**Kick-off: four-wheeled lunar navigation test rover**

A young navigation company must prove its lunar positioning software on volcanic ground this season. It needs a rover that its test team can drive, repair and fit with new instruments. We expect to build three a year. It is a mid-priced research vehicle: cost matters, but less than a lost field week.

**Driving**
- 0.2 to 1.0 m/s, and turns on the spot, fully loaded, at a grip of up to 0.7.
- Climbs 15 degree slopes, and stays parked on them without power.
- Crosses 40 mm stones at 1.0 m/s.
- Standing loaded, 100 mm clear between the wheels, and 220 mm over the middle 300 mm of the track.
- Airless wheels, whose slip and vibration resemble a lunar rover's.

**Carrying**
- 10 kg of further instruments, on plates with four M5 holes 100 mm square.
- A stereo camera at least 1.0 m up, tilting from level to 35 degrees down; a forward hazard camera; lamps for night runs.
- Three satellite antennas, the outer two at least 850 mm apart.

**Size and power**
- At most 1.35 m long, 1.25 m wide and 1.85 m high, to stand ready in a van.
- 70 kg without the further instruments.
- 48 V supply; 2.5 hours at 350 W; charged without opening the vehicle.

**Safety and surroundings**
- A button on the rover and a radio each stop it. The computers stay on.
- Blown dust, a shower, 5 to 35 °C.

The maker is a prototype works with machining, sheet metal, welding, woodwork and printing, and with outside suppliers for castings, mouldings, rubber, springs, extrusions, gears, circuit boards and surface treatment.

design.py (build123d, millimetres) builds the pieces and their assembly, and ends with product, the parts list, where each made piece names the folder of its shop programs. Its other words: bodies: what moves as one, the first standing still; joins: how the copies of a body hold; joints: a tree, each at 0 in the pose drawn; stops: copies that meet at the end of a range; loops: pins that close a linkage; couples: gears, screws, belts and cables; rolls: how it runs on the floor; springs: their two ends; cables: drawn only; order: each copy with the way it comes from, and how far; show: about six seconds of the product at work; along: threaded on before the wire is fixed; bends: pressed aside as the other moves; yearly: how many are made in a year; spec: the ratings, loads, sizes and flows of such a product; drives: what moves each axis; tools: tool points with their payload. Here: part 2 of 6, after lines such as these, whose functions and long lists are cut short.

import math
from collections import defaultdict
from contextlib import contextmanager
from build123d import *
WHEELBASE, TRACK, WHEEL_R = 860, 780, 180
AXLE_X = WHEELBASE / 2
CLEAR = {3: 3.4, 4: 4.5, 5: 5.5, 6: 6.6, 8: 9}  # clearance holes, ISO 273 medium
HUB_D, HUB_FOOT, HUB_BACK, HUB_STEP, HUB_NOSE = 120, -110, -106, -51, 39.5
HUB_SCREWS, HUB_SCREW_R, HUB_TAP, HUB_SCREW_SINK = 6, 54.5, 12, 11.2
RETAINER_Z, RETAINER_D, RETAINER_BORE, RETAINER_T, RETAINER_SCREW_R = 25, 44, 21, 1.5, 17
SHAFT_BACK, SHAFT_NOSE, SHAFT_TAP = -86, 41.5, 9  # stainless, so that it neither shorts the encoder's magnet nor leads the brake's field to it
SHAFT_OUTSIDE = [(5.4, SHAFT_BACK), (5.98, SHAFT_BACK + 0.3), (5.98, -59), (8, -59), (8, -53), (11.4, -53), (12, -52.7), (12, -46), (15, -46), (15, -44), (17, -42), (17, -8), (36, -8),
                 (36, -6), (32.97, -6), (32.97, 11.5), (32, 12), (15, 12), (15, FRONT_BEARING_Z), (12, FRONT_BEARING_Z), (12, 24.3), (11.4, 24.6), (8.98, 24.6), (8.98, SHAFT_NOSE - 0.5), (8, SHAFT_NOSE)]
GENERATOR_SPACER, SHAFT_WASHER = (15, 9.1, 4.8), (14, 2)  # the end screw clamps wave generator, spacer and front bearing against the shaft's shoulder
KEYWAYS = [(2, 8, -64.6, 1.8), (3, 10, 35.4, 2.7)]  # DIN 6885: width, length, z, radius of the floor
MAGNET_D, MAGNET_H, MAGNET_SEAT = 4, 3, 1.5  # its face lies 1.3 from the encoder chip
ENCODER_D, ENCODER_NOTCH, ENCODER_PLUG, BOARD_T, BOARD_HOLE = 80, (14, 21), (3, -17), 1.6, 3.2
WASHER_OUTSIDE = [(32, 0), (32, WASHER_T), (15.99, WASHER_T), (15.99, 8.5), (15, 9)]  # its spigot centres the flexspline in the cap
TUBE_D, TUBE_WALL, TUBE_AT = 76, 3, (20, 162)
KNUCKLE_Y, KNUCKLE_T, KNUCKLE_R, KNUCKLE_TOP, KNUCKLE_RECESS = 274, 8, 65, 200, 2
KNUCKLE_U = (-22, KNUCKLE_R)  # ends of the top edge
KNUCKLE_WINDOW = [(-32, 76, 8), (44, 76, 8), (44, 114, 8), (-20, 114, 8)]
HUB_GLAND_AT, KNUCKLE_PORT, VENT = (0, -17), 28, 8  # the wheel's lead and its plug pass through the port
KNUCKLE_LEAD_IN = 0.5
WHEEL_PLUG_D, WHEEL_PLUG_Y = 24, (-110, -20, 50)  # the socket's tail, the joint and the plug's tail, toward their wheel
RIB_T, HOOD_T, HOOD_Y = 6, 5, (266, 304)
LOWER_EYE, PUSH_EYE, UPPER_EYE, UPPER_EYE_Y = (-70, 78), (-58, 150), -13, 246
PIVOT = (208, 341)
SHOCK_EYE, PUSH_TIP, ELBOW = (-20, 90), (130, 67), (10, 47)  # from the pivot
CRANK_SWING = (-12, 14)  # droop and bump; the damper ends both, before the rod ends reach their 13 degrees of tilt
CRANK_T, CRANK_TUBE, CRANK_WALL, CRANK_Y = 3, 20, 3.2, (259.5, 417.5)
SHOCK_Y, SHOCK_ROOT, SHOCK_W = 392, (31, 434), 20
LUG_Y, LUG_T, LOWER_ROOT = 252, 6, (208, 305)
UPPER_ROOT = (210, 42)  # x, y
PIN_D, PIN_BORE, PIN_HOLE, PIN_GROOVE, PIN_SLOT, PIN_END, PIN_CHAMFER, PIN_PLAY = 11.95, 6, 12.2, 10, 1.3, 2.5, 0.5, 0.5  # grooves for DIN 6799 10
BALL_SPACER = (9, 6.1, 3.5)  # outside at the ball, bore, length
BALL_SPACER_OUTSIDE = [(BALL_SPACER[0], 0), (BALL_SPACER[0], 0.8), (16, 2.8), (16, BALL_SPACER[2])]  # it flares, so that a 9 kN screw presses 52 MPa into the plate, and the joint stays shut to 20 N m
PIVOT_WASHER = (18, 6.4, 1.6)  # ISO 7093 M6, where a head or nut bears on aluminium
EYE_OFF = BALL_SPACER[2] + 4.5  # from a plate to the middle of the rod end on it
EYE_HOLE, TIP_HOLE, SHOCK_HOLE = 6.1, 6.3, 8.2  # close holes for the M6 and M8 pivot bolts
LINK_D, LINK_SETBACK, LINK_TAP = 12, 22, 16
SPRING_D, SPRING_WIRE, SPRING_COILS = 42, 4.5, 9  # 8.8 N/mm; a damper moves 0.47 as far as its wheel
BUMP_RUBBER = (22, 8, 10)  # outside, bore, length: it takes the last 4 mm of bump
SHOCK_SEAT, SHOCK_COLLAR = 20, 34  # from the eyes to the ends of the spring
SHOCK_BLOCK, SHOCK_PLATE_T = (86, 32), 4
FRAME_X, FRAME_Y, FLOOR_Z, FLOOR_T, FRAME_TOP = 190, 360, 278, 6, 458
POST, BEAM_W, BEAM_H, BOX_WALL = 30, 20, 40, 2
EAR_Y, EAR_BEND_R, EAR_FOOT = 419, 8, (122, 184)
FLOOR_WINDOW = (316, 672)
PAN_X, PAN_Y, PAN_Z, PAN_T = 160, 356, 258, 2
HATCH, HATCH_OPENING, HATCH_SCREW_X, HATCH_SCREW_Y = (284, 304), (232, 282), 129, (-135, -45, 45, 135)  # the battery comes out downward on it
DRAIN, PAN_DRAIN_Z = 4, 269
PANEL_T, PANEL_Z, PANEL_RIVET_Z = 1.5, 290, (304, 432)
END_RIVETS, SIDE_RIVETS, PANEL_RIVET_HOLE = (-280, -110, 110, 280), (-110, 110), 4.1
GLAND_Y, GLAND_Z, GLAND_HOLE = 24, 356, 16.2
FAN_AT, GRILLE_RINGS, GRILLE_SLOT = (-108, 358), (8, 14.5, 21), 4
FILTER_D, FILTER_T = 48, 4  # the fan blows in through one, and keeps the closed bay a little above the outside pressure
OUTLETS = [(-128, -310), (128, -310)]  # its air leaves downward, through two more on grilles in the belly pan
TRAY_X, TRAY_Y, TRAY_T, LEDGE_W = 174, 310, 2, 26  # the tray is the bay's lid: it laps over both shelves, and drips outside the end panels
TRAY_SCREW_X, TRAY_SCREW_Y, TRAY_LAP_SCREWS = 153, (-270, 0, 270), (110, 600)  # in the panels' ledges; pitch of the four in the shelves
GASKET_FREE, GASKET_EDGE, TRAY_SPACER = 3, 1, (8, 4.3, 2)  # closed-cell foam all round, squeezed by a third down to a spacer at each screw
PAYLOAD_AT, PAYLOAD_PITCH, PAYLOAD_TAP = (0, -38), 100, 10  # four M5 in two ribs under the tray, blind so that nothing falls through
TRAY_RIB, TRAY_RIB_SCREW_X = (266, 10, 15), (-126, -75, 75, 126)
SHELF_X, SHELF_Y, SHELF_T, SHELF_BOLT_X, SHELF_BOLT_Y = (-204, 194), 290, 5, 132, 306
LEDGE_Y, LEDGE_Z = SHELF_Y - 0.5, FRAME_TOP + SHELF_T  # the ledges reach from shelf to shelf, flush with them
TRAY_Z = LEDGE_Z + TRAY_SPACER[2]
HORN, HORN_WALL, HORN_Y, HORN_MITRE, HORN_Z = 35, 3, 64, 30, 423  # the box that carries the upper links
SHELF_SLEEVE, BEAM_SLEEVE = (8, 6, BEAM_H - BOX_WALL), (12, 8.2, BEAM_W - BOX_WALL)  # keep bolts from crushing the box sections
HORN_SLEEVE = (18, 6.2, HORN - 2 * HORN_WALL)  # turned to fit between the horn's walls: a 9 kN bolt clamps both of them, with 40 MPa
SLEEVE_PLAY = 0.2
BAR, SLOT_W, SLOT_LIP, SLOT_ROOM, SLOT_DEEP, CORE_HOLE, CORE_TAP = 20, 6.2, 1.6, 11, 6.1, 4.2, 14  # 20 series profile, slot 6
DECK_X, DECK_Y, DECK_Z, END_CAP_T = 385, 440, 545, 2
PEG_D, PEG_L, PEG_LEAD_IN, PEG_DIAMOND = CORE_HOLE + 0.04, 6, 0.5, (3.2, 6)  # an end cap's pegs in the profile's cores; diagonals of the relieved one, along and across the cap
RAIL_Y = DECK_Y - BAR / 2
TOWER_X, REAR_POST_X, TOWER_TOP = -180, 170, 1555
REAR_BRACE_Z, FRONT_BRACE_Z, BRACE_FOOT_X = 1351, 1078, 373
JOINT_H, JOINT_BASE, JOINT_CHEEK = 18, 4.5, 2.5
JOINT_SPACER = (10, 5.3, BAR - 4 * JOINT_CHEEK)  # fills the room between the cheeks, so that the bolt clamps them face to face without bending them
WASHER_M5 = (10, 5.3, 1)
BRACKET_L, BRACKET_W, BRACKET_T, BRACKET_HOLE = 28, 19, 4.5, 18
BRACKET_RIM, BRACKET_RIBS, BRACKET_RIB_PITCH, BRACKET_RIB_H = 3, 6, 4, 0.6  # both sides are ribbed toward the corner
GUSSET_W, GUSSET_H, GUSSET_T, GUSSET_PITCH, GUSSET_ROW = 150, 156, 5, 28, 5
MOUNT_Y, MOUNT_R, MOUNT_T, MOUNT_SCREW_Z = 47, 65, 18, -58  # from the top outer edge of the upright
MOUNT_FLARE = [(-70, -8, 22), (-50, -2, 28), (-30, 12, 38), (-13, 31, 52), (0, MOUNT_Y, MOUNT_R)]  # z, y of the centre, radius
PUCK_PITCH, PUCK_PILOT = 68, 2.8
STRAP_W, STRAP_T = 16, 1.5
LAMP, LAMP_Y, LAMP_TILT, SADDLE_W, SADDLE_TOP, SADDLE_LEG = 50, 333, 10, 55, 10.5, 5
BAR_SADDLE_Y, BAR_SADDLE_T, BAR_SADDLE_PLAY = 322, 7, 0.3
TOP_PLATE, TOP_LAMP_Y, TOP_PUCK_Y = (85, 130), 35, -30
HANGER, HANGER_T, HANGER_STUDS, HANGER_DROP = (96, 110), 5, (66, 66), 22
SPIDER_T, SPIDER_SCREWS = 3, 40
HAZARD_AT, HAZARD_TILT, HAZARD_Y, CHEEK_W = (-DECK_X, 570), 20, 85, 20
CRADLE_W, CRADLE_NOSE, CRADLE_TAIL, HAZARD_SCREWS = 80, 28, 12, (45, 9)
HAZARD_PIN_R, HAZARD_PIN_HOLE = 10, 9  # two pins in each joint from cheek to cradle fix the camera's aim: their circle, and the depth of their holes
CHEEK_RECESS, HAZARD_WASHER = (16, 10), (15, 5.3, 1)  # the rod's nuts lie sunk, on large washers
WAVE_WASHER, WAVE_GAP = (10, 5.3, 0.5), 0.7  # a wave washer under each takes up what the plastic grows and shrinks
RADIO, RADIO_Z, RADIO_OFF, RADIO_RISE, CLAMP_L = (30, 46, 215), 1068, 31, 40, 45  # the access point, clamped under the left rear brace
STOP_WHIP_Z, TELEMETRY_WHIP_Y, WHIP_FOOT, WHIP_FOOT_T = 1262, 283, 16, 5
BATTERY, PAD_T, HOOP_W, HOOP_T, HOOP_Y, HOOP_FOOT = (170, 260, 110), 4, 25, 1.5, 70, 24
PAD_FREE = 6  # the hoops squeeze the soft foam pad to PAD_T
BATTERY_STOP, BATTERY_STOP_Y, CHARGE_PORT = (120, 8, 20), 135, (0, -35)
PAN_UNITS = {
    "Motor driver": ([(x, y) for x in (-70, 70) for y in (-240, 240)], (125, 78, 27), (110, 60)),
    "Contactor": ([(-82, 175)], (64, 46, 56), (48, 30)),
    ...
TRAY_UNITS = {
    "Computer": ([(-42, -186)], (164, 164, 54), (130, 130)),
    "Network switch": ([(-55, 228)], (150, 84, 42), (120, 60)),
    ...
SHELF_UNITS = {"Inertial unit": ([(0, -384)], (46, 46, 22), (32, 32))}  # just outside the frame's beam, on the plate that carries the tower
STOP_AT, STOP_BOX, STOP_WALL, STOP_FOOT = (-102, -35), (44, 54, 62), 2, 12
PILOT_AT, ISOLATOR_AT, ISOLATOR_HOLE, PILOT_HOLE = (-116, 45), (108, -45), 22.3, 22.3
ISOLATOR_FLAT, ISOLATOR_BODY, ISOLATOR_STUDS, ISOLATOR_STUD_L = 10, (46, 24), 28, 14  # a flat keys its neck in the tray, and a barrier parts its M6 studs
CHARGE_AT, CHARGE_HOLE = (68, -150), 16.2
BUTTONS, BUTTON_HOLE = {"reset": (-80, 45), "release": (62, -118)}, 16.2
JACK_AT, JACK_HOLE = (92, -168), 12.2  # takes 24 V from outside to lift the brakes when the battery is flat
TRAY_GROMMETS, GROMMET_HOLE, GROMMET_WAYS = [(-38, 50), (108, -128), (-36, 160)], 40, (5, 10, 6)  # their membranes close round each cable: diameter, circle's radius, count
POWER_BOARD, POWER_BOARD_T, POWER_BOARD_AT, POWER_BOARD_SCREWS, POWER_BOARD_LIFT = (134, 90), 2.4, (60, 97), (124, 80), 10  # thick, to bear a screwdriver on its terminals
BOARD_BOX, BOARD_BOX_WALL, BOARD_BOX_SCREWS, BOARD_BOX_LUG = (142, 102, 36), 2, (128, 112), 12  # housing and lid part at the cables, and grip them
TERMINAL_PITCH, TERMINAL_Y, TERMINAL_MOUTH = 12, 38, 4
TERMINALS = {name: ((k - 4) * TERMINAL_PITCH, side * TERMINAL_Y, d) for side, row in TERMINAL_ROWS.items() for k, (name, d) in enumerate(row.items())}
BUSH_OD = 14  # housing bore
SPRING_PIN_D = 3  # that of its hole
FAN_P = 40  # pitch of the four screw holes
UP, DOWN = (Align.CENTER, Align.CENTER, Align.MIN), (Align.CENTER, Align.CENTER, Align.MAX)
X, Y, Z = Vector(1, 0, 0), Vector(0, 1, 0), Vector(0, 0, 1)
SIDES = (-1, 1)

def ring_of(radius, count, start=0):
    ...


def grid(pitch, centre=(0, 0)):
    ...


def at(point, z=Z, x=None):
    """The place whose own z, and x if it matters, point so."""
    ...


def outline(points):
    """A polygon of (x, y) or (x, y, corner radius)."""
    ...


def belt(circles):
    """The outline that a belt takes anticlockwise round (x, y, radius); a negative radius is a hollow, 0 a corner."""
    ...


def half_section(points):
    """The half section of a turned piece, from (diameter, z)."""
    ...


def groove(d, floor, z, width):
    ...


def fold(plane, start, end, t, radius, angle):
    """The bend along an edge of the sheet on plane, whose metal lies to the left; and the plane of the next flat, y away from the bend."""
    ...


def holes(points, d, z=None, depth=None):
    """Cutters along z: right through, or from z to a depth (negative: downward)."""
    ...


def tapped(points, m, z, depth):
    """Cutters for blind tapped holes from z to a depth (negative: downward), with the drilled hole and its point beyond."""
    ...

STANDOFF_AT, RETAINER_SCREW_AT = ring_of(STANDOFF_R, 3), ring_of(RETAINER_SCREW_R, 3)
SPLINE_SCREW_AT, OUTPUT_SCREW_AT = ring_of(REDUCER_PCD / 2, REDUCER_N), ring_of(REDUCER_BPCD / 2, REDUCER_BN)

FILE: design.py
def make_rotor_shaft():
    with BuildPart() as shaft:
        revolve(half_section([(0, SHAFT_BACK), *SHAFT_OUTSIDE, (0, SHAFT_NOSE)]), Axis.Z)
        add(tapped([(0, 0)], 3, SHAFT_NOSE, -SHAFT_TAP), mode=Mode.SUBTRACT)
        add(holes([(0, 0)], MAGNET_D + 0.1, SHAFT_BACK, MAGNET_SEAT), mode=Mode.SUBTRACT)
        for width, length, z, floor in KEYWAYS:
            with BuildSketch(Plane.XZ.offset(floor)), Locations((0, z)):
                SlotOverall(length, width, rotation=90)
            extrude(amount=width, mode=Mode.SUBTRACT)
    return shaft.part


def make_generator_spacer():
    return sleeve(*GENERATOR_SPACER)


def make_shaft_washer():
    return sleeve(SHAFT_WASHER[0], CLEAR[3], SHAFT_WASHER[1])


def make_bearing_retainer():
    with BuildPart() as retainer:
        with BuildSketch():
            Circle(RETAINER_D / 2)
            Circle(RETAINER_BORE / 2, mode=Mode.SUBTRACT)
            with Locations(*RETAINER_SCREW_AT):
                Circle(CLEAR[3] / 2, mode=Mode.SUBTRACT)
        extrude(amount=RETAINER_T)
    return retainer.part


def make_output_washer():
    with BuildPart() as washer:
        revolve(half_section([(0, 0), *WASHER_OUTSIDE, (0, WASHER_OUTSIDE[-1][1])]), Axis.Z)
        add(holes(OUTPUT_SCREW_AT, CLEAR[3]), mode=Mode.SUBTRACT)
    return washer.part


def make_encoder_board():
    with BuildPart() as board:
        with BuildSketch():
            Circle(ENCODER_D / 2)
            with Locations((-ENCODER_D / 2, 0)):
                SlotOverall(2 * ENCODER_NOTCH[1], ENCODER_NOTCH[0], mode=Mode.SUBTRACT)  # the motor's leads pass here
            with Locations(*STANDOFF_AT):
                Circle(BOARD_HOLE / 2, mode=Mode.SUBTRACT)
        extrude(amount=BOARD_T)
    return board.part


# Portal axle: 6061 tube and plates, TIG welded in a jig; both hub pilots and the eyes are cut in line after welding

KNUCKLE_OUT = KNUCKLE_Y + KNUCKLE_T
KNUCKLE_SCREW_AT = ring_of(HUB_SCREW_R, HUB_SCREWS, 90 + 180 / HUB_SCREWS)


def make_axle_tube():
    with BuildPart() as tube:
        Cylinder(TUBE_D / 2, 2 * KNUCKLE_Y)
        Hole(TUBE_D / 2 - TUBE_WALL)
    return tube.part


def knuckle_blank():
    """The laser-cut plate, in (u, v)."""
    with BuildPart() as plate:
        with BuildSketch():
            add(belt([(0, 0, KNUCKLE_R), (KNUCKLE_U[1], KNUCKLE_TOP, 0), (KNUCKLE_U[0], KNUCKLE_TOP, 0), (-42, 186, -20), (*PUSH_EYE, 13), (-78, 116, -20), (*LOWER_EYE, 13), (-92, 40, -24)]))
            add(outline(KNUCKLE_WINDOW), mode=Mode.SUBTRACT)
            with Locations(TUBE_AT):
                Circle(VENT / 2, mode=Mode.SUBTRACT)
            with Locations(HUB_GLAND_AT):
                Circle(KNUCKLE_PORT / 2, mode=Mode.SUBTRACT)
        extrude(amount=KNUCKLE_T)
    return plate.part


def make_knuckle_plate():
    """The wheel's side is at z = KNUCKLE_T."""
    with BuildPart() as plate:
        add(knuckle_blank())
        add(holes([(0, 0)], HUB_D, KNUCKLE_T, -KNUCKLE_RECESS), mode=Mode.SUBTRACT)  # H7 pilot for the wheel drive
        chamfer(plate.faces().sort_by(Axis.Z)[-1].edges().filter_by(GeomType.CIRCLE).filter_by(lambda edge: abs(2 * edge.radius - HUB_D) < 0.01), KNUCKLE_LEAD_IN)
        add(holes([LOWER_EYE, PUSH_EYE], EYE_HOLE), mode=Mode.SUBTRACT)
        with Locations(*[Location((u, v, 0), (180, 0, 0)) for u, v in KNUCKLE_SCREW_AT]):
            CounterSinkHole(CLEAR[5] / 2, HUB_SCREW_SINK / 2, counter_sink_angle=90)
    return plate.part


def make_mirrored_knuckle_plate():
    with BuildPart() as plate:
        add(mirror(make_knuckle_plate(), Plane.YZ, mode=Mode.PRIVATE))
    return plate.part


def flat_piece(sketch, t, bores=()):
    """A laser-cut plate with round holes (diameter, places)."""
    with BuildPart() as plate:
        extrude(sketch, amount=t, dir=Z)
        for d, points in bores:
            add(holes(points, d), mode=Mode.SUBTRACT)
    return plate.part


def make_knuckle_rib():
    """Stands on the knuckle plate's outer edge: x is the rover's y, y runs up that edge."""
    return flat_piece(outline([(KNUCKLE_Y - 6, 0, 3), (KNUCKLE_OUT, 0), (HOOD_Y[1], KNUCKLE_TOP - 40, 20), (HOOD_Y[1], KNUCKLE_TOP), (HOOD_Y[0], KNUCKLE_TOP), (KNUCKLE_Y - 18, KNUCKLE_TOP - 80, 40)]), RIB_T)


def make_knuckle_cheek():
    return flat_piece(outline([(KNUCKLE_OUT, KNUCKLE_TOP - 70), (HOOD_Y[1], KNUCKLE_TOP - 30, 10), (HOOD_Y[1], KNUCKLE_TOP), (KNUCKLE_OUT, KNUCKLE_TOP)]), RIB_T)


def make_knuckle_hood():
    """Roofs the knuckle and carries the upper link: x is u, y the rover's y."""
    back, front = KNUCKLE_U[0], KNUCKLE_U[1] + RIB_T
    shape = belt([(back + 3, HOOD_Y[1] - 3, 3), (UPPER_EYE, UPPER_EYE_Y, 13), (UPPER_EYE + 28, HOOD_Y[0] - 10, -10), (front - 3, HOOD_Y[0] + 3, 3), (front - 3, HOOD_Y[1] - 3, 3)])
    return flat_piece(shape, HOOD_T, [(EYE_HOLE, [(UPPER_EYE, UPPER_EYE_Y)])])


# Suspension; the places are those of the rear right corner

PUSH_Y, LOWER_Y = KNUCKLE_OUT + EYE_OFF, KNUCKLE_Y - EYE_OFF
LINKS = {
    "Upper link": (Vector(*UPPER_ROOT, HORN_Z - EYE_OFF), Vector(AXLE_X + UPPER_EYE, UPPER_EYE_Y, WHEEL_R + KNUCKLE_TOP + HOOD_T + EYE_OFF)),
    "Lower link": (Vector(LOWER_ROOT[0], LOWER_Y, LOWER_ROOT[1]), Vector(AXLE_X + LOWER_EYE[0], LOWER_Y, WHEEL_R + LOWER_EYE[1])),
    "Push rod": (Vector(PIVOT[0] + PUSH_TIP[0], PUSH_Y, PIVOT[1] + PUSH_TIP[1]), Vector(AXLE_X + PUSH_EYE[0], PUSH_Y, WHEEL_R + PUSH_EYE[1])),
}
LINK_L = {name: (end - start).length - 2 * LINK_SETBACK for name, (start, end) in LINKS.items()}
PIN_L = EAR_Y + FLOOR_T - LUG_Y + 2 * (PIN_PLAY + PIN_SLOT + PIN_END)
BUSH_SEAT = 13


def shock_length(swing=0):
    """Eye to eye, with the crank turned so far toward bump."""
    eye = Vector(PIVOT) + Vector(SHOCK_EYE).rotate(Axis.Z, swing)
    return (eye - Vector(SHOCK_ROOT)).length


SHOCK_L = shock_length()
SHOCK_TRAVEL = [round(shock_length(swing) - SHOCK_L, 2) for swing in CRANK_SWING[::-1]]
SPRING_L = SHOCK_L - SHOCK_SEAT - SHOCK_COLLAR


def link_rod(length):
    with BuildPart() as rod:
        Cylinder(LINK_D / 2, length, align=UP)
        add(tapped([(0, 0)], 6, 0, LINK_TAP) + tapped([(0, 0)], 6, length, -LINK_TAP), mode=Mode.SUBTRACT)
    return rod.part


def make_upper_link():
    return link_rod(LINK_L["Upper link"])


def make_lower_link():
    return link_rod(LINK_L["Lower link"])


def make_push_rod():
    return link_rod(LINK_L["Push rod"])


def sleeve(d, bore, length):
    with BuildPart() as tube:
        Cylinder(d / 2, length, align=UP)
        Hole(bore / 2)
    return tube.part


def make_ball_spacer():
    _, bore, length = BALL_SPACER
    return turned_part([(bore, 0), *BALL_SPACER_OUTSIDE, (bore, length)])


def make_pivot_washer():
    return sleeve(*PIVOT_WASHER)


def make_crank_tube():
    length = CRANK_Y[1] - CRANK_Y[0]
    with BuildPart() as tube:
        add(sleeve(CRANK_TUBE, CRANK_TUBE - 2 * CRANK_WALL, length))
        add(holes([(0, 0)], BUSH_OD, 0, BUSH_SEAT) + holes([(0, 0)], BUSH_OD, length, -BUSH_SEAT), mode=Mode.SUBTRACT)  # H7, reamed after welding
    return tube.part


def crank_arm(shape, eye, eye_hole, slots):
    with BuildPart() as arm:
        with BuildSketch():
            add(shape)
            Circle(CRANK_TUBE / 2 + 0.05, mode=Mode.SUBTRACT)
            with Locations(eye):
                Circle(eye_hole / 2, mode=Mode.SUBTRACT)
            for start, end, width in slots:
                SlotCenterPoint((start + end) / 2, end, width, mode=Mode.SUBTRACT)
        extrude(amount=CRANK_T)
    return arm.part


def make_spring_arm():
    knee, eye = Vector(ELBOW), Vector(SHOCK_EYE)
    shape = belt([(0, 0, 16), (*ELBOW, 13), (*SHOCK_EYE, 11), (ELBOW[0] - 33, ELBOW[1] - 5, -20)])
    return crank_arm(shape, SHOCK_EYE, SHOCK_HOLE, [(knee * 0.48, knee * 0.82, 7), (knee + (eye - knee) * 0.18, knee + (eye - knee) * 0.6, 7)])


def make_lift_arm():
    tip = Vector(PUSH_TIP)
    return crank_arm(belt([(0, 0, 16), (*PUSH_TIP, 10)]), PUSH_TIP, TIP_HOLE, [(tip * 0.2, tip * 0.48, 10), (tip * 0.6, tip * 0.86, 8)])


def make_crank_pin():
    with BuildPart() as pin:
        Cylinder(PIN_D / 2, PIN_L, align=UP)
        chamfer(pin.edges().filter_by(GeomType.CIRCLE), PIN_CHAMFER)
        Hole(PIN_BORE / 2)
        for z in (PIN_END, PIN_L - PIN_END - PIN_SLOT):
            revolve(groove(PIN_D, PIN_GROOVE, z, PIN_SLOT), Axis.Z, mode=Mode.SUBTRACT)
    return pin.part


def make_coil_spring():
    return sleeve(SPRING_D, SPRING_D - 2 * SPRING_WIRE, SPRING_L)


def make_rear_coil_spring():
    return make_coil_spring()


def make_bump_rubber():
    return sleeve(*BUMP_RUBBER)


PISTON_Z, PISTON_L = 58, 6  # the damper's inside


def shock_eye(z, neck_to):
    with BuildPart() as eye:
        add(holes([(0, 0)], 16, z, neck_to - z))
        with Locations(Location((0, 0, z), (90, 0, 0))):
            Cylinder(10, SHOCK_W - 0.4)
            Cylinder(6.03, SHOCK_W, mode=Mode.SUBTRACT)
    return eye.part


def make_damper_body():
    """z runs from the chassis' eye to the crank's."""
    bump, droop, end = PISTON_Z + SHOCK_TRAVEL[0], PISTON_Z + PISTON_L + SHOCK_TRAVEL[1], 96
    with BuildPart() as body:
        add(shock_eye(0, SHOCK_SEAT))
        revolve(half_section([(0, SHOCK_SEAT - 4), (SPRING_D + 1, SHOCK_SEAT - 4), (SPRING_D + 1, SHOCK_SEAT), (32, SHOCK_SEAT), (32, SHOCK_SEAT + 3), (25, SHOCK_SEAT + 3), (25, end),
                              (8.06, end), (8.06, droop), (20, droop), (20, bump), (0, bump)]), Axis.Z)
    return body.part


def make_damper_rod():
    collar = SHOCK_L - SHOCK_COLLAR + 4
    with BuildPart() as rod:
        add(shock_eye(SHOCK_L, collar))
        revolve(half_section([(0, PISTON_Z), (19.92, PISTON_Z), (19.92, PISTON_Z + PISTON_L), (8, PISTON_Z + PISTON_L), (8, collar), (0, collar)]), Axis.Z)
    return rod.part


def make_damper_collar():
    with BuildPart() as collar:
        with BuildSketch():
            Circle(SPRING_D / 2 + 0.5)
            SlotCenterPoint((0, -SPRING_D / 2), (0, 0), 8.1, mode=Mode.SUBTRACT)
        extrude(amount=4)
    return collar.part


def make_damper_sleeve():
    return sleeve(12, 8.1, SHOCK_W)


SHOCK_BOLTS = [(side * SHOCK_ROOT[0], 0) for side in SIDES]
SHOCK_BLOCK_T = SHOCK_Y - SHOCK_W / 2 - FRAME_Y


def make_damper_block():
    with BuildPart() as block:
        Box(*SHOCK_BLOCK, SHOCK_BLOCK_T, align=UP)
        add(holes(SHOCK_BOLTS, SHOCK_HOLE), mode=Mode.SUBTRACT)
    return block.part


def make_damper_plate():
    return flat_piece(outline([(*p, 3) for p in grid(SHOCK_BLOCK)]), SHOCK_PLATE_T, [(SHOCK_HOLE, SHOCK_BOLTS)])


# Chassis: a TIG welded frame of 6063 box on a folded floor, with riveted panels

FLOOR_TOP = FLOOR_Z + FLOOR_T
BEAM_Z = (FLOOR_TOP + BEAM_H / 2, FRAME_TOP - BEAM_H / 2)
END_BEAM_L, SIDE_BEAM_L, POST_L = 2 * (FRAME_Y - POST), 2 * (FRAME_X - POST), FRAME_TOP - FLOOR_TOP
POST_VENT, HORN_BOLT_X = 4, UPPER_ROOT[0] - FRAME_X - HORN / 2
SHELF_BOLTS = [(side * x, y) for side in SIDES for x, y in ((FRAME_X - BEAM_W / 2, SHELF_BOLT_Y), (SHELF_BOLT_X, FRAME_Y - BEAM_W / 2))]


def rivet_holes(places, level):
    return [(Vector(-BEAM_W / 2, PANEL_RIVET_Z[level] - BEAM_Z[level], along), X, PANEL_RIVET_HOLE, 2 * BOX_WALL) for along in places]

def shelf_holes(along):
    return [(Vector(0, BEAM_H / 2, side * along), -Y, d, depth) for d, depth in ((CLEAR[5], BEAM_H), (SHELF_SLEEVE[0] + SLEEVE_PLAY, 2 * BOX_WALL)) for side in SIDES]


def damper_holes():
    return [(Vector(BEAM_W / 2, SHOCK_ROOT[1] - BEAM_Z[1], x), -X, d, depth) for d, depth in ((SHOCK_HOLE, BEAM_W), (BEAM_SLEEVE[0] + SLEEVE_PLAY, 2 * BOX_WALL)) for x, _ in SHOCK_BOLTS]


BEAM_HOLES = {  # start, direction, diameter, depth; a beam lies along z with y up and its inner wall at -x
    "Lower end beam": rivet_holes(END_RIVETS, 0),
    "Upper end beam": rivet_holes(END_RIVETS, 1) + shelf_holes(SHELF_BOLT_Y),
    "Lower side beam": rivet_holes(SIDE_RIVETS, 0) + [(Vector(BEAM_W / 2, BEAM_H / 4, 0), -X, POST_VENT, 2 * BOX_WALL)],
    "Upper side beam": rivet_holes(SIDE_RIVETS, 1) + shelf_holes(SHELF_BOLT_X) + damper_holes(),
}
PAN_FLOOR, TRAY_TOP = PAN_Z + PAN_T, TRAY_Z + TRAY_T
HOOP_SCREW_X = BATTERY[0] / 2 + 0.2 + 2 * HOOP_T + HOOP_FOOT / 2
HOOP_SCREWS = grid((2 * HOOP_SCREW_X, 2 * HOOP_Y))
STOP_SCREWS = [(0, side * (STOP_BOX[1] + STOP_FOOT) / 2) for side in SIDES]
LAP_SCREWS = {side: [(x, y) for x, y in grid(TRAY_LAP_SCREWS) if y * side > 0] for side in SIDES}
TRAY_SCREWS = [(side * TRAY_SCREW_X, y) for side in SIDES for y in TRAY_SCREW_Y] + grid(TRAY_LAP_SCREWS)
HATCH_SCREWS = [(side * HATCH_SCREW_X, y) for side in SIDES for y in HATCH_SCREW_Y]
TRAY_RIB_Y, PAYLOAD_SCREW_X = [PAYLOAD_AT[1] + side * PAYLOAD_PITCH / 2 for side in SIDES], [PAYLOAD_AT[0] + side * PAYLOAD_PITCH / 2 for side in SIDES]
TRAY_RIB_SCREWS = [(x, y) for x in TRAY_RIB_SCREW_X for y in TRAY_RIB_Y]
CLINCH = {4: (5.4, 7.9), 5: (6.4, 8.7)}  # self-clinching nuts: shank and its hole, body


def unit_screws(units):
    return [p for places, _, pitch in units.values() for place in places for p in grid(pitch, place)]


def make_floor_plate():
    edge, width = EAR_Y - EAR_BEND_R, EAR_FOOT[1] - EAR_FOOT[0]
    u, v = PIVOT[0] - sum(EAR_FOOT) / 2, PIVOT[1] - FLOOR_TOP - EAR_BEND_R
    ear = [(-width / 2, 0), (width / 2, 0), (u + 20, v - 9, 8), (u + 20, v + 21, 8), (u - 28, v + 21, 8), (-width / 2, 9, 8)]
    with BuildPart() as floor:
        with BuildSketch():
            Rectangle(2 * FRAME_X, 2 * edge)
            fillet(vertices(), 3)
            RectangleRounded(*FLOOR_WINDOW, 15, mode=Mode.SUBTRACT)
        extrude(amount=FLOOR_T)
        for end in SIDES:
            for side in SIDES:
                ends = sorted([(end * x, side * edge) for x in EAR_FOOT], reverse=side > 0)
                bend, flat = fold(Plane.XY, *ends, FLOOR_T, EAR_BEND_R, 90)
                add(bend)
                with BuildSketch(flat):
                    add(outline([(end * side * p[0], *p[1:]) for p in ear]))
                    with Locations((end * side * u, v)):
                        Circle(PIN_HOLE / 2, mode=Mode.SUBTRACT)
                extrude(amount=FLOOR_T, dir=flat.z_dir)
    return floor.part


def grille(centre):
    """Rings of slots."""
    with BuildSketch(mode=Mode.PRIVATE) as slots:
        for radius in GRILLE_RINGS:
            web = math.degrees((GRILLE_SLOT + 2) / radius)
            for start in range(0, 360, 120):
                SlotArc(CenterArc(centre, radius, start + web / 2, 120 - web, mode=Mode.PRIVATE), GRILLE_SLOT)
    return slots.sketch


def make_belly_pan():
    corners = grid((2 * (PAN_X - 2 * PAN_T), 2 * (PAN_Y - 2 * PAN_T)))
    with BuildPart() as pan:
        extrude(outline(corners), amount=PAN_T, dir=Z)
        for start, end in zip(corners, corners[1:] + corners[:1]):
            inset = (Vector(end) - Vector(start)).normalized() * PAN_T
            bend, flat = fold(Plane.XY, Vector(start) + inset, Vector(end) - inset, PAN_T, PAN_T, 90)
            add(bend)
            with BuildSketch(flat):
                Rectangle(math.dist(start, end) - 2 * PAN_T, FLOOR_Z - PAN_Z - 2 * PAN_T, align=(Align.CENTER, Align.MIN))
            extrude(amount=PAN_T, dir=flat.z_dir)
        with Locations(Location((0, 0, PAN_DRAIN_Z - PAN_Z), (90, 0, 0))):
            Cylinder(DRAIN / 2, 2 * PAN_Y, mode=Mode.SUBTRACT)
        extrude(outline([(*p, 3) for p in grid(HATCH_OPENING)]), amount=PAN_T, dir=Z, mode=Mode.SUBTRACT)
        for centre in OUTLETS:
            extrude(grille(centre), amount=PAN_T, dir=Z, mode=Mode.SUBTRACT)
        add(holes(unit_screws(PAN_UNITS), CLEAR[4]) + holes(HATCH_SCREWS, CLINCH[5][0]), mode=Mode.SUBTRACT)
    return pan.part


def make_battery_hatch():
    return flat_piece(outline([(*p, 8) for p in grid(HATCH)]), PAN_T, [(CLEAR[5], HOOP_SCREWS + HATCH_SCREWS)])


def box_tube(w, h, wall, length):
    with BuildPart() as tube:
        Box(w, h, length)
        Box(w - 2 * wall, h - 2 * wall, length, mode=Mode.SUBTRACT)
    return tube.part


def beam(name, length):
    with BuildPart() as tube:
        add(box_tube(BEAM_W, BEAM_H, BOX_WALL, length))
        for start, way, d, depth in BEAM_HOLES[name]:
            with Locations(at(start, way)):
                Cylinder(d / 2, depth, align=UP, mode=Mode.SUBTRACT)
    return tube.part


def make_lower_end_beam():
    return beam("Lower end beam", END_BEAM_L)


def make_upper_end_beam():
    return beam("Upper end beam", END_BEAM_L)


def make_lower_side_beam():
    return beam("Lower side beam", SIDE_BEAM_L)


def make_upper_side_beam():
    return beam("Upper side beam", SIDE_BEAM_L)


def make_shelf_sleeve():
    return sleeve(*SHELF_SLEEVE)


def make_horn_sleeve():
    return sleeve(*HORN_SLEEVE)


def make_beam_sleeve():
    return sleeve(*BEAM_SLEEVE)


def make_corner_post():
    with BuildPart() as post:
        add(box_tube(POST, POST, BOX_WALL, POST_L))
        with Locations(Location((-POST / 2, 0, 0), (0, 90, 0))):
            Cylinder(POST_VENT / 2, 2 * BOX_WALL, align=UP, mode=Mode.SUBTRACT)  # vent for welding
    return post.part


def make_link_horn():
    """Along z; y is up, the wall on the beam at -x."""
    lean = HORN / 2 * math.tan(math.radians(HORN_MITRE))
    with BuildPart() as horn:
        add(box_tube(HORN, HORN, HORN_WALL, 4 * HORN_Y))
        with BuildSketch(Plane.XZ):
            Polygon((-HORN / 2, -HORN_Y - lean), (HORN / 2, lean - HORN_Y), (HORN / 2, HORN_Y - lean), (-HORN / 2, HORN_Y + lean), align=None)
        extrude(amount=HORN, both=True, mode=Mode.INTERSECT)
        with Locations(*[Location((HORN_BOLT_X, 0, side * UPPER_ROOT[1]), (90, 0, 0)) for side in SIDES]):
            Cylinder(EYE_HOLE / 2, HORN, mode=Mode.SUBTRACT)
    return horn.part


def make_crank_lug():
    """Sits on the lower end beam, in (x, z)."""
    top = FLOOR_TOP + BEAM_H
    shape = belt([(FRAME_X - 15, top, 0), (FRAME_X, top, 0), (FRAME_X, FLOOR_TOP + 5, 0), (*LOWER_ROOT, 13), (*PIVOT, 15), (FRAME_X - 12, top + 10, 3)])
    return flat_piece(shape, LUG_T, [(PIN_HOLE, [PIVOT]), (EYE_HOLE, [LOWER_ROOT])])


POST_SCREW_X = [x + side * BAR / 2 for x in (TOWER_X, REAR_POST_X) for side in SIDES]


def make_shelf():
    shape = outline([(x, y, 4) for x, y in ((SHELF_X[0], SHELF_Y), (SHELF_X[1], SHELF_Y), (SHELF_X[1], DECK_Y), (SHELF_X[0], DECK_Y))])
    return flat_piece(shape, SHELF_T, [(CLEAR[5], [(x, RAIL_Y) for x in POST_SCREW_X] + SHELF_BOLTS), (CLEAR[4], [(x, -y) for x, y in unit_screws(SHELF_UNITS)]), (CLINCH[4][0], LAP_SCREWS[1])])


def make_end_panel():
    """x is the rover's y, y its z; the ledge for the tray folds toward the inside, +z."""
    half, shoulder, top = END_BEAM_L / 2 - 1, FRAME_TOP - 0.5, LEDGE_Z - 2 * PANEL_T
    edge = [(half, PANEL_Z), (half, shoulder), (LEDGE_Y, shoulder), (LEDGE_Y, top)]
    with BuildPart() as panel:
        with BuildSketch():
            Polygon(*edge, *[(-y, z) for y, z in edge[::-1]], align=None)
            with Locations(*[(y, z) for y in END_RIVETS for z in PANEL_RIVET_Z]):
                Circle(PANEL_RIVET_HOLE / 2, mode=Mode.SUBTRACT)
            with Locations(*[(side * GLAND_Y, GLAND_Z) for side in SIDES]):
                Circle(GLAND_HOLE / 2, mode=Mode.SUBTRACT)
        extrude(amount=PANEL_T)
        bend, flat = fold(Plane.XY, (LEDGE_Y, top), (-LEDGE_Y, top), PANEL_T, PANEL_T, 90)
        add(bend)
        with BuildSketch(flat):
            Rectangle(2 * LEDGE_Y, LEDGE_W - 2 * PANEL_T, align=(Align.CENTER, Align.MIN))
            with Locations(*[(y, FRAME_X - BEAM_W - 2 * PANEL_T - TRAY_SCREW_X) for y in TRAY_SCREW_Y]):
                Circle(CLINCH[4][0] / 2, mode=Mode.SUBTRACT)
        extrude(amount=PANEL_T, dir=flat.z_dir)
    return panel.part


def side_panel(grille_at, fan_screws):
    """In (x, z)."""
    half = SIDE_BEAM_L / 2 - 1
    with BuildPart() as panel:
        with BuildSketch():
            Polygon((-half, PANEL_Z), (half, PANEL_Z), (half, FRAME_TOP - 6), (-half, FRAME_TOP - 6), align=None)
            with Locations(*[(x, z) for x in SIDE_RIVETS for z in PANEL_RIVET_Z]):
                Circle(PANEL_RIVET_HOLE / 2, mode=Mode.SUBTRACT)
            with Locations(*[(x, SHOCK_ROOT[1]) for x, _ in SHOCK_BOLTS]):
                Circle(CLEAR[8] / 2, mode=Mode.SUBTRACT)
            if grille_at:
                add(grille(grille_at), mode=Mode.SUBTRACT)
        extrude(amount=PANEL_T)
        if fan_screws:
            add(holes(fan_screws, CLEAR[4]), mode=Mode.SUBTRACT)
    return panel.part


def make_left_panel():
    return side_panel(None, None)


def make_right_panel():
    return side_panel(FAN_AT, grid((FAN_P, FAN_P), FAN_AT))


def make_fan_filter():
    with BuildPart() as pad:
        Cylinder(FILTER_D / 2, FILTER_T, align=UP)
    return pad.part


def make_tray():
    with BuildPart() as tray:
        with BuildSketch():
            RectangleRounded(2 * TRAY_X, 2 * TRAY_Y, 5)
            with Locations(ISOLATOR_AT):
                Circle(ISOLATOR_HOLE / 2, mode=Mode.SUBTRACT)
            with Locations((ISOLATOR_AT[0] + ISOLATOR_FLAT + 0.15, ISOLATOR_AT[1])):
                Rectangle(2, ISOLATOR_HOLE, align=(Align.MIN, Align.CENTER))
        extrude(amount=TRAY_T)
        add(holes(TRAY_SCREWS + TRAY_RIB_SCREWS + unit_screws(TRAY_UNITS) + [(STOP_AT[0] + x, STOP_AT[1] + y) for x, y in STOP_SCREWS], CLEAR[4]), mode=Mode.SUBTRACT)
        add(holes([(x, y) for x in PAYLOAD_SCREW_X for y in TRAY_RIB_Y], CLEAR[5]) + holes(grid(BOARD_BOX_SCREWS, POWER_BOARD_AT), CLINCH[4][0]), mode=Mode.SUBTRACT)
        add(holes(grid(POWER_BOARD_SCREWS, POWER_BOARD_AT), 4.2), mode=Mode.SUBTRACT)  # for M3 clinch standoffs
        add(holes(TRAY_GROMMETS, GROMMET_HOLE) + holes([PILOT_AT], PILOT_HOLE) + holes([CHARGE_AT], CHARGE_HOLE), mode=Mode.SUBTRACT)
        add(holes(BUTTONS.values(), BUTTON_HOLE) + holes([JACK_AT], JACK_HOLE), mode=Mode.SUBTRACT)
    return tray.part


def make_tray_gasket():
    """A frame that lies on the flats of both ledges and on both shelves."""
    inside = FRAME_X - BEAM_W
    with BuildPart() as gasket:
        with BuildSketch():
            RectangleRounded(2 * (inside - 2 * PANEL_T), 2 * (TRAY_Y - GASKET_EDGE), 5)
            RectangleRounded(2 * (inside - LEDGE_W), 2 * (SHELF_Y + GASKET_EDGE), 5, mode=Mode.SUBTRACT)
            with Locations(*TRAY_SCREWS):
                Circle(TRAY_SPACER[0] / 2, mode=Mode.SUBTRACT)
        extrude(amount=GASKET_FREE)
    return gasket.part


def make_tray_spacer():
    return sleeve(*TRAY_SPACER)


def make_tray_rib():
    with BuildPart() as rib:
        Box(*TRAY_RIB, align=DOWN)
        add(holes([(x, 0) for x in TRAY_RIB_SCREW_X], 4), mode=Mode.SUBTRACT)  # M4
        add(tapped([(x, 0) for x in PAYLOAD_SCREW_X], 5, 0, -PAYLOAD_TAP), mode=Mode.SUBTRACT)
    return rib.part


def make_battery_hoop():
    """Its top lies on z = 0, on the battery; the feet reach down to the hatch."""
    half, leg = BATTERY[0] / 2 + 0.2 - HOOP_T, BATTERY[2] + PAD_T - 3 * HOOP_T
    with BuildPart() as hoop:
        Box(2 * half, HOOP_W, HOOP_T, align=UP)
        for side in SIDES:
            bend, flat = fold(Plane.XY, (side * half, -side * HOOP_W / 2), (side * half, side * HOOP_W / 2), HOOP_T, HOOP_T, -90)
            add(bend)
            with BuildSketch(flat):
                Rectangle(HOOP_W, leg, align=(Align.CENTER, Align.MIN))
            extrude(amount=HOOP_T, dir=flat.z_dir)
            bend, flat = fold(flat, (HOOP_W / 2, leg), (-HOOP_W / 2, leg), HOOP_T, HOOP_T, 90)
            add(bend)
            with BuildSketch(flat):
                Rectangle(HOOP_W, HOOP_FOOT, align=(Align.CENTER, Align.MIN))
                with Locations((0, HOOP_FOOT / 2)):
                    Circle(CLEAR[5] / 2, mode=Mode.SUBTRACT)
            extrude(amount=HOOP_T, dir=flat.z_dir)
    return hoop.part


def make_battery_pad():
    return flat_piece(outline([(*p, 6) for p in grid(BATTERY[:2])]), PAD_FREE)


def make_battery_stop():
    with BuildPart() as stop:
        Box(*BATTERY_STOP, align=UP)
    return stop.part


def make_stop_housing():
    with BuildPart() as housing:
        with BuildSketch():
            RectangleRounded(*STOP_BOX[:2], 5)
        extrude(amount=STOP_BOX[2])
        for side in SIDES:  # lugs, sloped so that they print without support
            with BuildSketch(Plane.YZ):
                Polygon(*[(side * (STOP_BOX[1] / 2 + y), z) for y, z in ((0, 0), (STOP_FOOT, 0), (STOP_FOOT, 12), (0, 14 + STOP_FOOT))], align=None)
            extrude(amount=6, both=True)
        with BuildSketch():
            RectangleRounded(STOP_BOX[0] - 2 * STOP_WALL, STOP_BOX[1] - 2 * STOP_WALL, 3)
        extrude(amount=STOP_BOX[2] - STOP_WALL, mode=Mode.SUBTRACT)
        add(holes([(0, 0)], 22.3) + holes(STOP_SCREWS, 3.1, 0, 12.5), mode=Mode.SUBTRACT)
        with Locations((STOP_BOX[0] / 2, 0, 0)):
            Box(8, 14, 16, align=UP, mode=Mode.SUBTRACT)  # way out for the leads
    return housing.part


def make_power_board():
    return flat_piece(outline(grid(POWER_BOARD)), POWER_BOARD_T, [(BOARD_HOLE, grid(POWER_BOARD_SCREWS))])


BOARD_BOX_SEAM = POWER_BOARD_LIFT + POWER_BOARD_T + TERMINAL_MOUTH


def board_box(low, high):
    """What lies between two heights over the tray."""
    with BuildPart() as box:
        with BuildSketch(Plane.XY.offset(low)):
            RectangleRounded(*BOARD_BOX[:2], 3)
            with Locations(*[(x, y - math.copysign(BOARD_BOX_LUG / 4, y)) for x, y in grid(BOARD_BOX_SCREWS)]):
                SlotCenterToCenter(BOARD_BOX_LUG / 2, BOARD_BOX_LUG, rotation=90)
        extrude(amount=high - low)
        Box(*[size - 2 * BOARD_BOX_WALL for size in BOARD_BOX[:2]], BOARD_BOX[2] - BOARD_BOX_WALL, align=UP, mode=Mode.SUBTRACT)
        add(holes(grid(BOARD_BOX_SCREWS), CLEAR[4]), mode=Mode.SUBTRACT)
        for x, y, d in TERMINALS.values():
            with Locations(at((x, y, BOARD_BOX_SEAM), Y * y)):
                Cylinder(d / 2, BOARD_BOX[1] / 2, align=UP, mode=Mode.SUBTRACT)
    return box.part


def make_board_housing():
    return board_box(0, BOARD_BOX_SEAM)


def make_board_lid():
    return board_box(BOARD_BOX_SEAM, BOARD_BOX[2])


# Deck and tower: slotted 6063 profile, sawn to length along z

POST_Z, RAIL_Z = FRAME_TOP + SHELF_T, DECK_Z - BAR
BRACES = {  # the pivots at foot and head, in (x, z)
    "Rear brace": (Vector(BRACE_FOOT_X, 0, DECK_Z + JOINT_H), Vector(TOWER_X + BAR + JOINT_H, 0, REAR_BRACE_Z)),
    "Front brace": (Vector(-BRACE_FOOT_X, 0, DECK_Z + JOINT_H), Vector(TOWER_X - BAR - JOINT_H, 0, FRONT_BRACE_Z)),
}
BAR_L = {
    "Side rail": 2 * (DECK_X - END_CAP_T),
    "Cross bar": 2 * (DECK_Y - BAR),
    "Upright": TOWER_TOP - DECK_Z,
    "Deck post": DECK_Z - 2 * BAR - POST_Z,
    **{name: (head - foot).length - 2 * JOINT_H for name, (foot, head) in BRACES.items()},
}
BAR_KINDS = {"Side rail": (2, []), "Cross bar": (2, []), "Upright": (2, [1]), "Deck post": (2, [0]), "Rear brace": (1, [0, 1]), "Front brace": (1, [0, 1])}  # cells, tapped ends


def cores(cells):
    return [((k - (cells - 1) / 2) * BAR, 0) for k in range(cells)]


def bar_outline(cells):
    """The profile's outline: one cell is 20 x 20, two are 40 x 20."""
    flank = [(SLOT_W / 2, 0), (SLOT_W / 2, SLOT_LIP), (SLOT_ROOM / 2, SLOT_LIP), (SLOT_ROOM / 2, 3.4), (SLOT_ROOM / 2 + 3.4 - SLOT_DEEP, SLOT_DEEP)]
    slot = [(-s, deep) for s, deep in flank] + flank[::-1]
    points = []
    for turn, slots, reach in ((0, cells, 1), (90, 1, cells), (180, cells, 1), (270, 1, cells)):
        side = [(-slots * BAR / 2 + 0.8, 0), *[(x + s, deep) for x, _ in cores(slots) for s, deep in slot], (slots * BAR / 2 - 0.8, 0)]
        points += [tuple(Vector(s, deep - reach * BAR / 2).rotate(Axis.Z, turn))[:2] for s, deep in side]
    return [(round(x, 2), round(y, 2)) for x, y in points]


def bar_voids(cells):
    half = [(2.7, -8.2), (2.7, -6), (6, -2.7), (6, 2.7), (2.7, 6), (2.7, 8.2)]
    return [half + [(-x, -y) for x, y in half]] if cells == 2 else []


def slotted_bar(name):
    cells, tapped_ends = BAR_KINDS[name]
    with BuildPart() as bar:
        with BuildSketch():
            Polygon(*bar_outline(cells), align=None)
            for void in bar_voids(cells):
                Polygon(*void, align=None, mode=Mode.SUBTRACT)
            with Locations(*cores(cells)):
                Circle(CORE_HOLE / 2, mode=Mode.SUBTRACT)
        extrude(amount=BAR_L[name])
        for end in tapped_ends:
            add(holes(cores(cells), 5, end * BAR_L[name], (1 - 2 * end) * CORE_TAP), mode=Mode.SUBTRACT)  # M5
    return bar.part


def make_side_rail():
    return slotted_bar("Side rail")


def make_cross_bar():
    return slotted_bar("Cross bar")


def make_upright():
    return slotted_bar("Upright")


def make_deck_post():
    return slotted_bar("Deck post")


def make_rear_brace():
    return slotted_bar("Rear brace")


def make_front_brace():
    return slotted_bar("Front brace")


def make_end_cap():
    """The round peg locates it. The diamond peg grips only across the cap, so that both go in however the cores' pitch strays."""
    round_at, diamond_at = cores(2)
    along, across = (diagonal / 2 for diagonal in PEG_DIAMOND)
    with BuildPart(mode=Mode.PRIVATE) as peg:
        Cylinder(PEG_D / 2, PEG_L, align=DOWN)
        chamfer(peg.edges().group_by(Axis.Z)[0], PEG_LEAD_IN)
    with BuildPart() as cap:
        with Locations(diamond_at):
            add(peg.part)
        with BuildSketch(), Locations(diamond_at):
            Polygon((along, 0), (0, across), (-along, 0), (0, -across))
        extrude(amount=-PEG_L, mode=Mode.INTERSECT)
        with Locations(round_at):
            add(peg.part)
        with BuildSketch():
            RectangleRounded(2 * BAR, BAR, 1.5)
        extrude(amount=END_CAP_T)
    return cap.part


def make_corner_bracket():
    """Its legs lie along x and z."""
    with BuildPart() as bracket:
        with BuildSketch(Plane.XZ):
            Polygon((0, 0), (BRACKET_L, 0), (BRACKET_L, BRACKET_T), (BRACKET_T, BRACKET_L), (0, BRACKET_L), align=None)
        extrude(amount=BRACKET_W / 2, both=True)
        with Locations((BRACKET_T, 0, BRACKET_T)):
            Box(BRACKET_L, BRACKET_W - 5, BRACKET_L, align=(Align.MIN, Align.CENTER, Align.MIN), mode=Mode.SUBTRACT)
        reach = BRACKET_L + BRACKET_T - 2 * BRACKET_RIM
        with BuildSketch(Plane.XZ.offset(BRACKET_W / 2), Plane.XZ.offset(BRACKET_RIB_H - BRACKET_W / 2)):
            with Locations(Rot(0, 0, 45)), GridLocations(0, BRACKET_RIB_PITCH, 1, BRACKET_RIBS + 1):
                Rectangle(2 * BRACKET_L, BRACKET_RIB_PITCH / 2)
            Polygon((BRACKET_RIM, BRACKET_RIM), (reach, BRACKET_RIM), (BRACKET_RIM, reach), align=None, mode=Mode.INTERSECT)
        extrude(amount=BRACKET_RIB_H, dir=Y, mode=Mode.SUBTRACT)
        with Locations(Location((BRACKET_HOLE, 0, 0)), Location((0, 0, BRACKET_HOLE), (0, 90, 0))):
            Cylinder(CLEAR[5] / 2, BRACKET_T, align=UP, mode=Mode.SUBTRACT)
    return bracket.part


def make_pivot_half():
    """Two of these interleave and are clamped on a bolt along y."""
    with BuildPart() as half:
        Box(BAR, BAR, JOINT_BASE, align=UP)
        for y in (JOINT_CHEEK - BAR / 2, BAR / 2 - JOINT_CHEEK):
            with BuildSketch(Plane.XZ.offset(-y)):
                add(belt([(-BAR / 2, JOINT_BASE, 0), (BAR / 2, JOINT_BASE, 0), (0, JOINT_H, 9)]))
                with Locations((0, JOINT_H)):
                    Circle(2.6, mode=Mode.SUBTRACT)
            extrude(amount=JOINT_CHEEK)
        add(holes([(0, 0)], CLEAR[5], 0, JOINT_BASE), mode=Mode.SUBTRACT)
    return half.part


def make_pivot_spacer():
    return sleeve(*JOINT_SPACER)


def make_lever_washer():
    return sleeve(*WASHER_M5)


GUSSET_SCREWS = [(BAR / 2 + k * GUSSET_PITCH, BAR / 2) for k in range(GUSSET_ROW)] + [(BAR / 2, BAR / 2 + k * GUSSET_PITCH) for k in range(1, GUSSET_ROW)]


def make_gusset():
    """From the tower's top corner, x runs along the top bar and y down the upright."""
    return flat_piece(outline([(0, 0, 2), (GUSSET_W, 0, 2), (0, GUSSET_H, 2)]), GUSSET_T, [(CLEAR[5], GUSSET_SCREWS)])


MOUNT_TOP_SCREWS = [(x, -BAR / 2) for x, _ in cores(2)]
MOUNT_GRIP = 8
PUCK_SCREWS = [(side * PUCK_PITCH / 2, 0) for side in SIDES]


def make_antenna_mount():
    """The origin is the middle of the upright's top outer edge; y points outward."""
    with BuildPart() as mount:
        for z, y, radius in MOUNT_FLARE:
            with BuildSketch(Plane.XY.offset(z)), Locations((0, y)):
                Circle(radius)
        loft()
        split(bisect_by=Plane.ZX)
        with Locations((0, MOUNT_Y, 0)):
            Cylinder(MOUNT_R, MOUNT_T, align=UP)
        chamfer(mount.edges().group_by(Axis.Z)[-1], 1)
        with Locations(*[(x, y, MOUNT_T) for x, y in MOUNT_TOP_SCREWS]):
            CounterBoreHole(CLEAR[5] / 2, 4.6, MOUNT_T - MOUNT_GRIP, MOUNT_T)
        with Locations(*[Location((x, 40, MOUNT_SCREW_Z), (-90, 0, 0)) for x, _ in cores(2)]):
            CounterBoreHole(CLEAR[5] / 2, 5, 40 - SADDLE_LEG, 40)
        add(holes([(x, MOUNT_Y) for x, _ in PUCK_SCREWS], PUCK_PILOT, MOUNT_T, -13), mode=Mode.SUBTRACT)
    return mount.part


def saddle(shape, screws):
    """Hooks over a bar's front top edge, which is the origin; z runs along the bar, x to the rear, y up."""
    with BuildPart() as hook:
        extrude(outline(shape), amount=SADDLE_W / 2, both=True)
        with Locations(*[at(point, way) for point, way in screws]):
            Cylinder(CLEAR[5] / 2, SADDLE_TOP, align=UP, mode=Mode.SUBTRACT)
    return hook.part


def make_lamp_saddle():
    shape = [(0, 0), (0, -2 * BAR), (-SADDLE_LEG, -2 * BAR), (-SADDLE_LEG, SADDLE_TOP, 2), (BAR + 8, SADDLE_TOP, 2), (BAR + 8, 0)]
    return saddle(shape, [((BAR / 2, 0), Y), *[((0, y - BAR), -X) for y, _ in cores(2)]])


def make_bar_saddle():
    """Reaches over and under the bar."""
    top, low = BAR_SADDLE_PLAY + BAR_SADDLE_T, -BAR - BAR_SADDLE_T
    shape = [(0, BAR_SADDLE_PLAY), (0, -BAR), (2 * BAR, -BAR), (2 * BAR, low, 2), (-SADDLE_LEG, low, 2), (-SADDLE_LEG, top, 2), (2 * BAR, top, 2), (2 * BAR, BAR_SADDLE_PLAY)]
    return saddle(shape, [((0, -BAR / 2), -X), ((BAR / 2, -BAR), -Y)])


TOP_PLATE_SCREWS = [(-BAR / 2, TOP_LAMP_Y), (BAR / 2, TOP_LAMP_Y + 20)]


def make_top_plate():
    with BuildPart() as plate:
        add(flat_piece(outline([(*p, 8) for p in grid(TOP_PLATE)]), SADDLE_TOP, [(CLEAR[5], TOP_PLATE_SCREWS)]))
        add(holes([(x, TOP_PUCK_Y) for x, _ in PUCK_SCREWS], PUCK_PILOT), mode=Mode.SUBTRACT)
    return plate.part


HANGER_SCREWS = [(-BAR / 2, -25), (BAR / 2, 25)]
SPIDER_HOLES = ring_of(SPIDER_SCREWS / 2, 3, 60)


def make_camera_hanger():
    return flat_piece(outline([(*p, 10) for p in grid(HANGER)]), HANGER_T, [(CLEAR[5], HANGER_SCREWS), (CLEAR[4], grid(HANGER_STUDS))])


def make_levelling_spider():
    hollows = ring_of(46, 4, -90)
    shape = belt([circle for tip, hollow in zip(grid(HANGER_STUDS), hollows) for circle in ((*tip, 8), (*hollow, -18))])
    return flat_piece(shape, SPIDER_T, [(CLEAR[4], grid(HANGER_STUDS) + SPIDER_HOLES)])


HAZARD_RISE = HAZARD_AT[1] - DECK_Z


def pin_holes(z, way, turn=0):
    """Into the face at that z; turn is how far the piece is tilted."""
    return holes(ring_of(HAZARD_PIN_R, 2, 90 - turn), SPRING_PIN_D, z, way * HAZARD_PIN_HOLE)


def make_hazard_cheek():
    """The left one, about the hazard camera's tilt axis: x to the rear, y up, z outward."""
    foot = -HAZARD_RISE - 2 * BAR
    with BuildPart() as cheek:
        with BuildSketch():
            add(belt([(-BAR, -HAZARD_RISE + 6, 0), (-SADDLE_LEG, -HAZARD_RISE, 0), (-SADDLE_LEG, foot, 0), (0, foot, 0), (0, -HAZARD_RISE, 0), (BAR, -HAZARD_RISE, 0), (0, 0, BAR)]))
        extrude(amount=CHEEK_W / 2, both=True)
        with Locations((0, 0, CHEEK_W / 2)):
            CounterBoreHole(CLEAR[5] / 2, CHEEK_RECESS[0] / 2, CHEEK_RECESS[1])
        add(pin_holes(-CHEEK_W / 2, 1), mode=Mode.SUBTRACT)
        with Locations(*[Location((0, -HAZARD_RISE - BAR + y, 0), (0, 90, 0)) for y, _ in cores(2)]):
            Cylinder(CLEAR[5] / 2, 2 * SADDLE_LEG, mode=Mode.SUBTRACT)
    return cheek.part


def make_mirrored_hazard_cheek():
    with BuildPart() as cheek:
        add(mirror(make_hazard_cheek(), Plane.YZ, mode=Mode.PRIVATE))
    return cheek.part


def make_hazard_spacer():
    length = HAZARD_Y - CRADLE_W / 2
    with BuildPart() as spacer:
        add(sleeve(28, CLEAR[5], length))
        add(pin_holes(0, 1) + pin_holes(length, -1), mode=Mode.SUBTRACT)
    return spacer.part


def make_hazard_washer():
    return sleeve(*HAZARD_WASHER)


def make_wave_washer():
    return sleeve(*WAVE_WASHER)


def make_hazard_cradle():
    """About the tilt axis, z; the camera looks along -x, and the marker plate leans back over it."""
    shape = [(-CRADLE_NOSE, -14, 2), (CRADLE_TAIL, -14, 8), (CRADLE_TAIL, 16), (-2, 16), (-2, 20), (62, 29, 1), (61, 37, 1), (-22, 24, 2), (-CRADLE_NOSE, 15, 2)]
    with BuildPart() as cradle:
        with BuildSketch():
            add(outline(shape))
            Circle(CLEAR[5] / 2, mode=Mode.SUBTRACT)
        extrude(amount=CRADLE_W / 2, both=True)
        with Locations(*[Location((0, HAZARD_SCREWS[1], side * HAZARD_SCREWS[0] / 2), (0, 90, 0)) for side in SIDES]):
            Cylinder(CLEAR[3] / 2, 2 * CRADLE_NOSE, mode=Mode.SUBTRACT)
        for side in SIDES:
            add(pin_holes(side * CRADLE_W / 2, -side, HAZARD_TILT), mode=Mode.SUBTRACT)
    return cradle.part


CLAMP_WALL, CLAMP_SLIT, CLAMP_EAR = 4, 2, 14
CLAMP_SCREW_X = -RADIO_OFF - RADIO[0] / 2 - CLAMP_WALL - CLAMP_EAR / 2


def make_radio_clamp():
    """z runs along the brace, whose middle is the origin; the access point hangs under it at -x."""
    with BuildPart() as clamp:
        with BuildSketch():
            with Locations((-RADIO_OFF, 0)):
                RectangleRounded(2 * (RADIO_OFF - BAR / 2), RADIO[1] + 2 * CLAMP_WALL, 14)
            with Locations((-BAR / 2 - 4, BAR / 2)):
                Rectangle(BAR + 4, SADDLE_LEG, align=(Align.MIN, Align.MIN))  # cheek on the brace's side
            with Locations((CLAMP_SCREW_X + 2, 0)):
                Rectangle(CLAMP_EAR + 4, 12)
            with Locations((-RADIO_OFF, 0)):
                RectangleRounded(*RADIO[:2], 10, mode=Mode.SUBTRACT)
                Rectangle(2 * RADIO[0], CLAMP_SLIT, align=(Align.MAX, Align.CENTER), mode=Mode.SUBTRACT)
        extrude(amount=CLAMP_L / 2, both=True)
        for x, m in ((0, 5), (CLAMP_SCREW_X, 4)):
            with Locations(Location((x, 0, 0), (90, 0, 0))):
                Cylinder(CLEAR[m] / 2, 2 * BAR, mode=Mode.SUBTRACT)
    return clamp.part


def strap(shape_inside, shape_outside, width):
    with BuildPart() as loop:
        extrude(shape_outside - shape_inside, amount=width / 2, both=True)
    return loop.part


def bar_strap(cells):
    return strap(outline(grid((cells * BAR, BAR))), outline([(*p, STRAP_T) for p in grid((cells * BAR + 2 * STRAP_T, BAR + 2 * STRAP_T))]), STRAP_W)


def make_wide_strap():
    return bar_strap(2)


def make_narrow_strap():
    return bar_strap(1)


WHEEL_CABLE_D, WHEEL_PLUG_LANE = 9, WHEEL_PLUG_D / 2 + 0.1
WHEEL_PLUG_DROP = math.sqrt(((TUBE_D + WHEEL_PLUG_D) / 2) ** 2 - WHEEL_PLUG_LANE**2)


def make_axle_strap():
    """Round the axle tube and the two wheel plugs, which lie under it at -y."""
    return strap(*[belt([(0, 0, TUBE_D / 2 + t), *[(side * WHEEL_PLUG_LANE, -WHEEL_PLUG_DROP, WHEEL_PLUG_D / 2 + t) for side in SIDES]]) for t in (0, STRAP_T)], 11)


def plug_half(length):
    """From the joint to its cable, along z."""
    d = WHEEL_PLUG_D
    return turned_part([(0, 0), (d - 2, 0), (d, 1), (d, length - 36), (d - 3, length - 36), (d - 3, length - 33), (d, length - 33), (d, length - 16), (WHEEL_CABLE_D + 4, length), (0, length)])


def make_wheel_socket():
    return plug_half(WHEEL_PLUG_Y[1] - WHEEL_PLUG_Y[0])


def make_wheel_plug():
    return plug_half(WHEEL_PLUG_Y[2] - WHEEL_PLUG_Y[1])

# Bought sensors, lamps and electrics, drawn by their outsides


def make_lamp():
    """Stands on its M5 socket and shines along -x."""
    with BuildPart() as lamp:
        Box(LAMP, LAMP, LAMP, align=UP)
        fillet(lamp.edges().filter_by(Axis.X), 4)
        with Locations(*[(8, side * LAMP / 2, z) for side in SIDES for z in range(11, LAMP - 8, 7)]):
            Box(LAMP - 10, 3, 2.5, mode=Mode.SUBTRACT)  # cooling grooves
        with BuildSketch(Plane.YZ.offset(-LAMP / 2)), Locations((0, LAMP / 2)):
            Circle(14)
        extrude(amount=2, mode=Mode.SUBTRACT)
        with BuildSketch(Plane.YZ.offset(-LAMP / 2)), Locations(*grid((40, 40), (0, LAMP / 2))):
            Circle(2.6)
        extrude(amount=-1.5)
        add(holes([(0, 0)], 5, 0, 8), mode=Mode.SUBTRACT)
    return lamp.part


def make_lamp_emitter():
    with BuildPart() as emitter:
        Cylinder(13.9, 2.5, align=UP)
        chamfer(emitter.edges().group_by(Axis.Z)[-1], 1)
    return emitter.part


def make_satellite_antenna():
    with BuildPart() as puck:
        with BuildSketch():
            RectangleRounded(54, 56, 10)
        extrude(amount=21)
        fillet(puck.edges().group_by(Axis.Z)[-1], 7)
        with BuildSketch():
            SlotCenterToCenter(PUCK_PITCH, 14)
        extrude(amount=3)
        add(holes(PUCK_SCREWS, 4.2), mode=Mode.SUBTRACT)
    return puck.part


def whip(bend):
    """On a foot with one M5 hole; the rod leans toward +x."""
    with BuildPart() as aerial:
        with BuildSketch(), Locations((-WHIP_FOOT / 2, 0)):
            SlotCenterToCenter(WHIP_FOOT, 14)
        extrude(amount=WHIP_FOOT_T)
        Cylinder(4.5, 24, align=UP)
        with Locations((0, 0, 24)):
            Sphere(5.5)
            Cone(4.6, 3, 95, rotation=(0, bend, 0), align=UP)
        add(holes([(-WHIP_FOOT, 0)], CLEAR[5]), mode=Mode.SUBTRACT)
    return aerial.part


def make_stop_whip():
    return whip(58)


def make_telemetry_whip():
    return whip(15)


def make_access_point():
    with BuildPart() as radio:
        with BuildSketch():
            RectangleRounded(*RADIO[:2], 10)
        extrude(amount=RADIO[2] / 2, both=True)
        fillet(radio.edges().group_by(Axis.Z)[0] + radio.edges().group_by(Axis.Z)[-1], 7)
        for y, lean in ((-12, (8, 32, 0)), (12, (-36, 26, 0))):
            with Locations((-3, y, RADIO[2] / 2 + 10)):
                Cylinder(4.5, 14, align=DOWN)
                Sphere(5.5)
                Cone(4.8, 3.5, 115, rotation=lean, align=UP)
    return radio.part
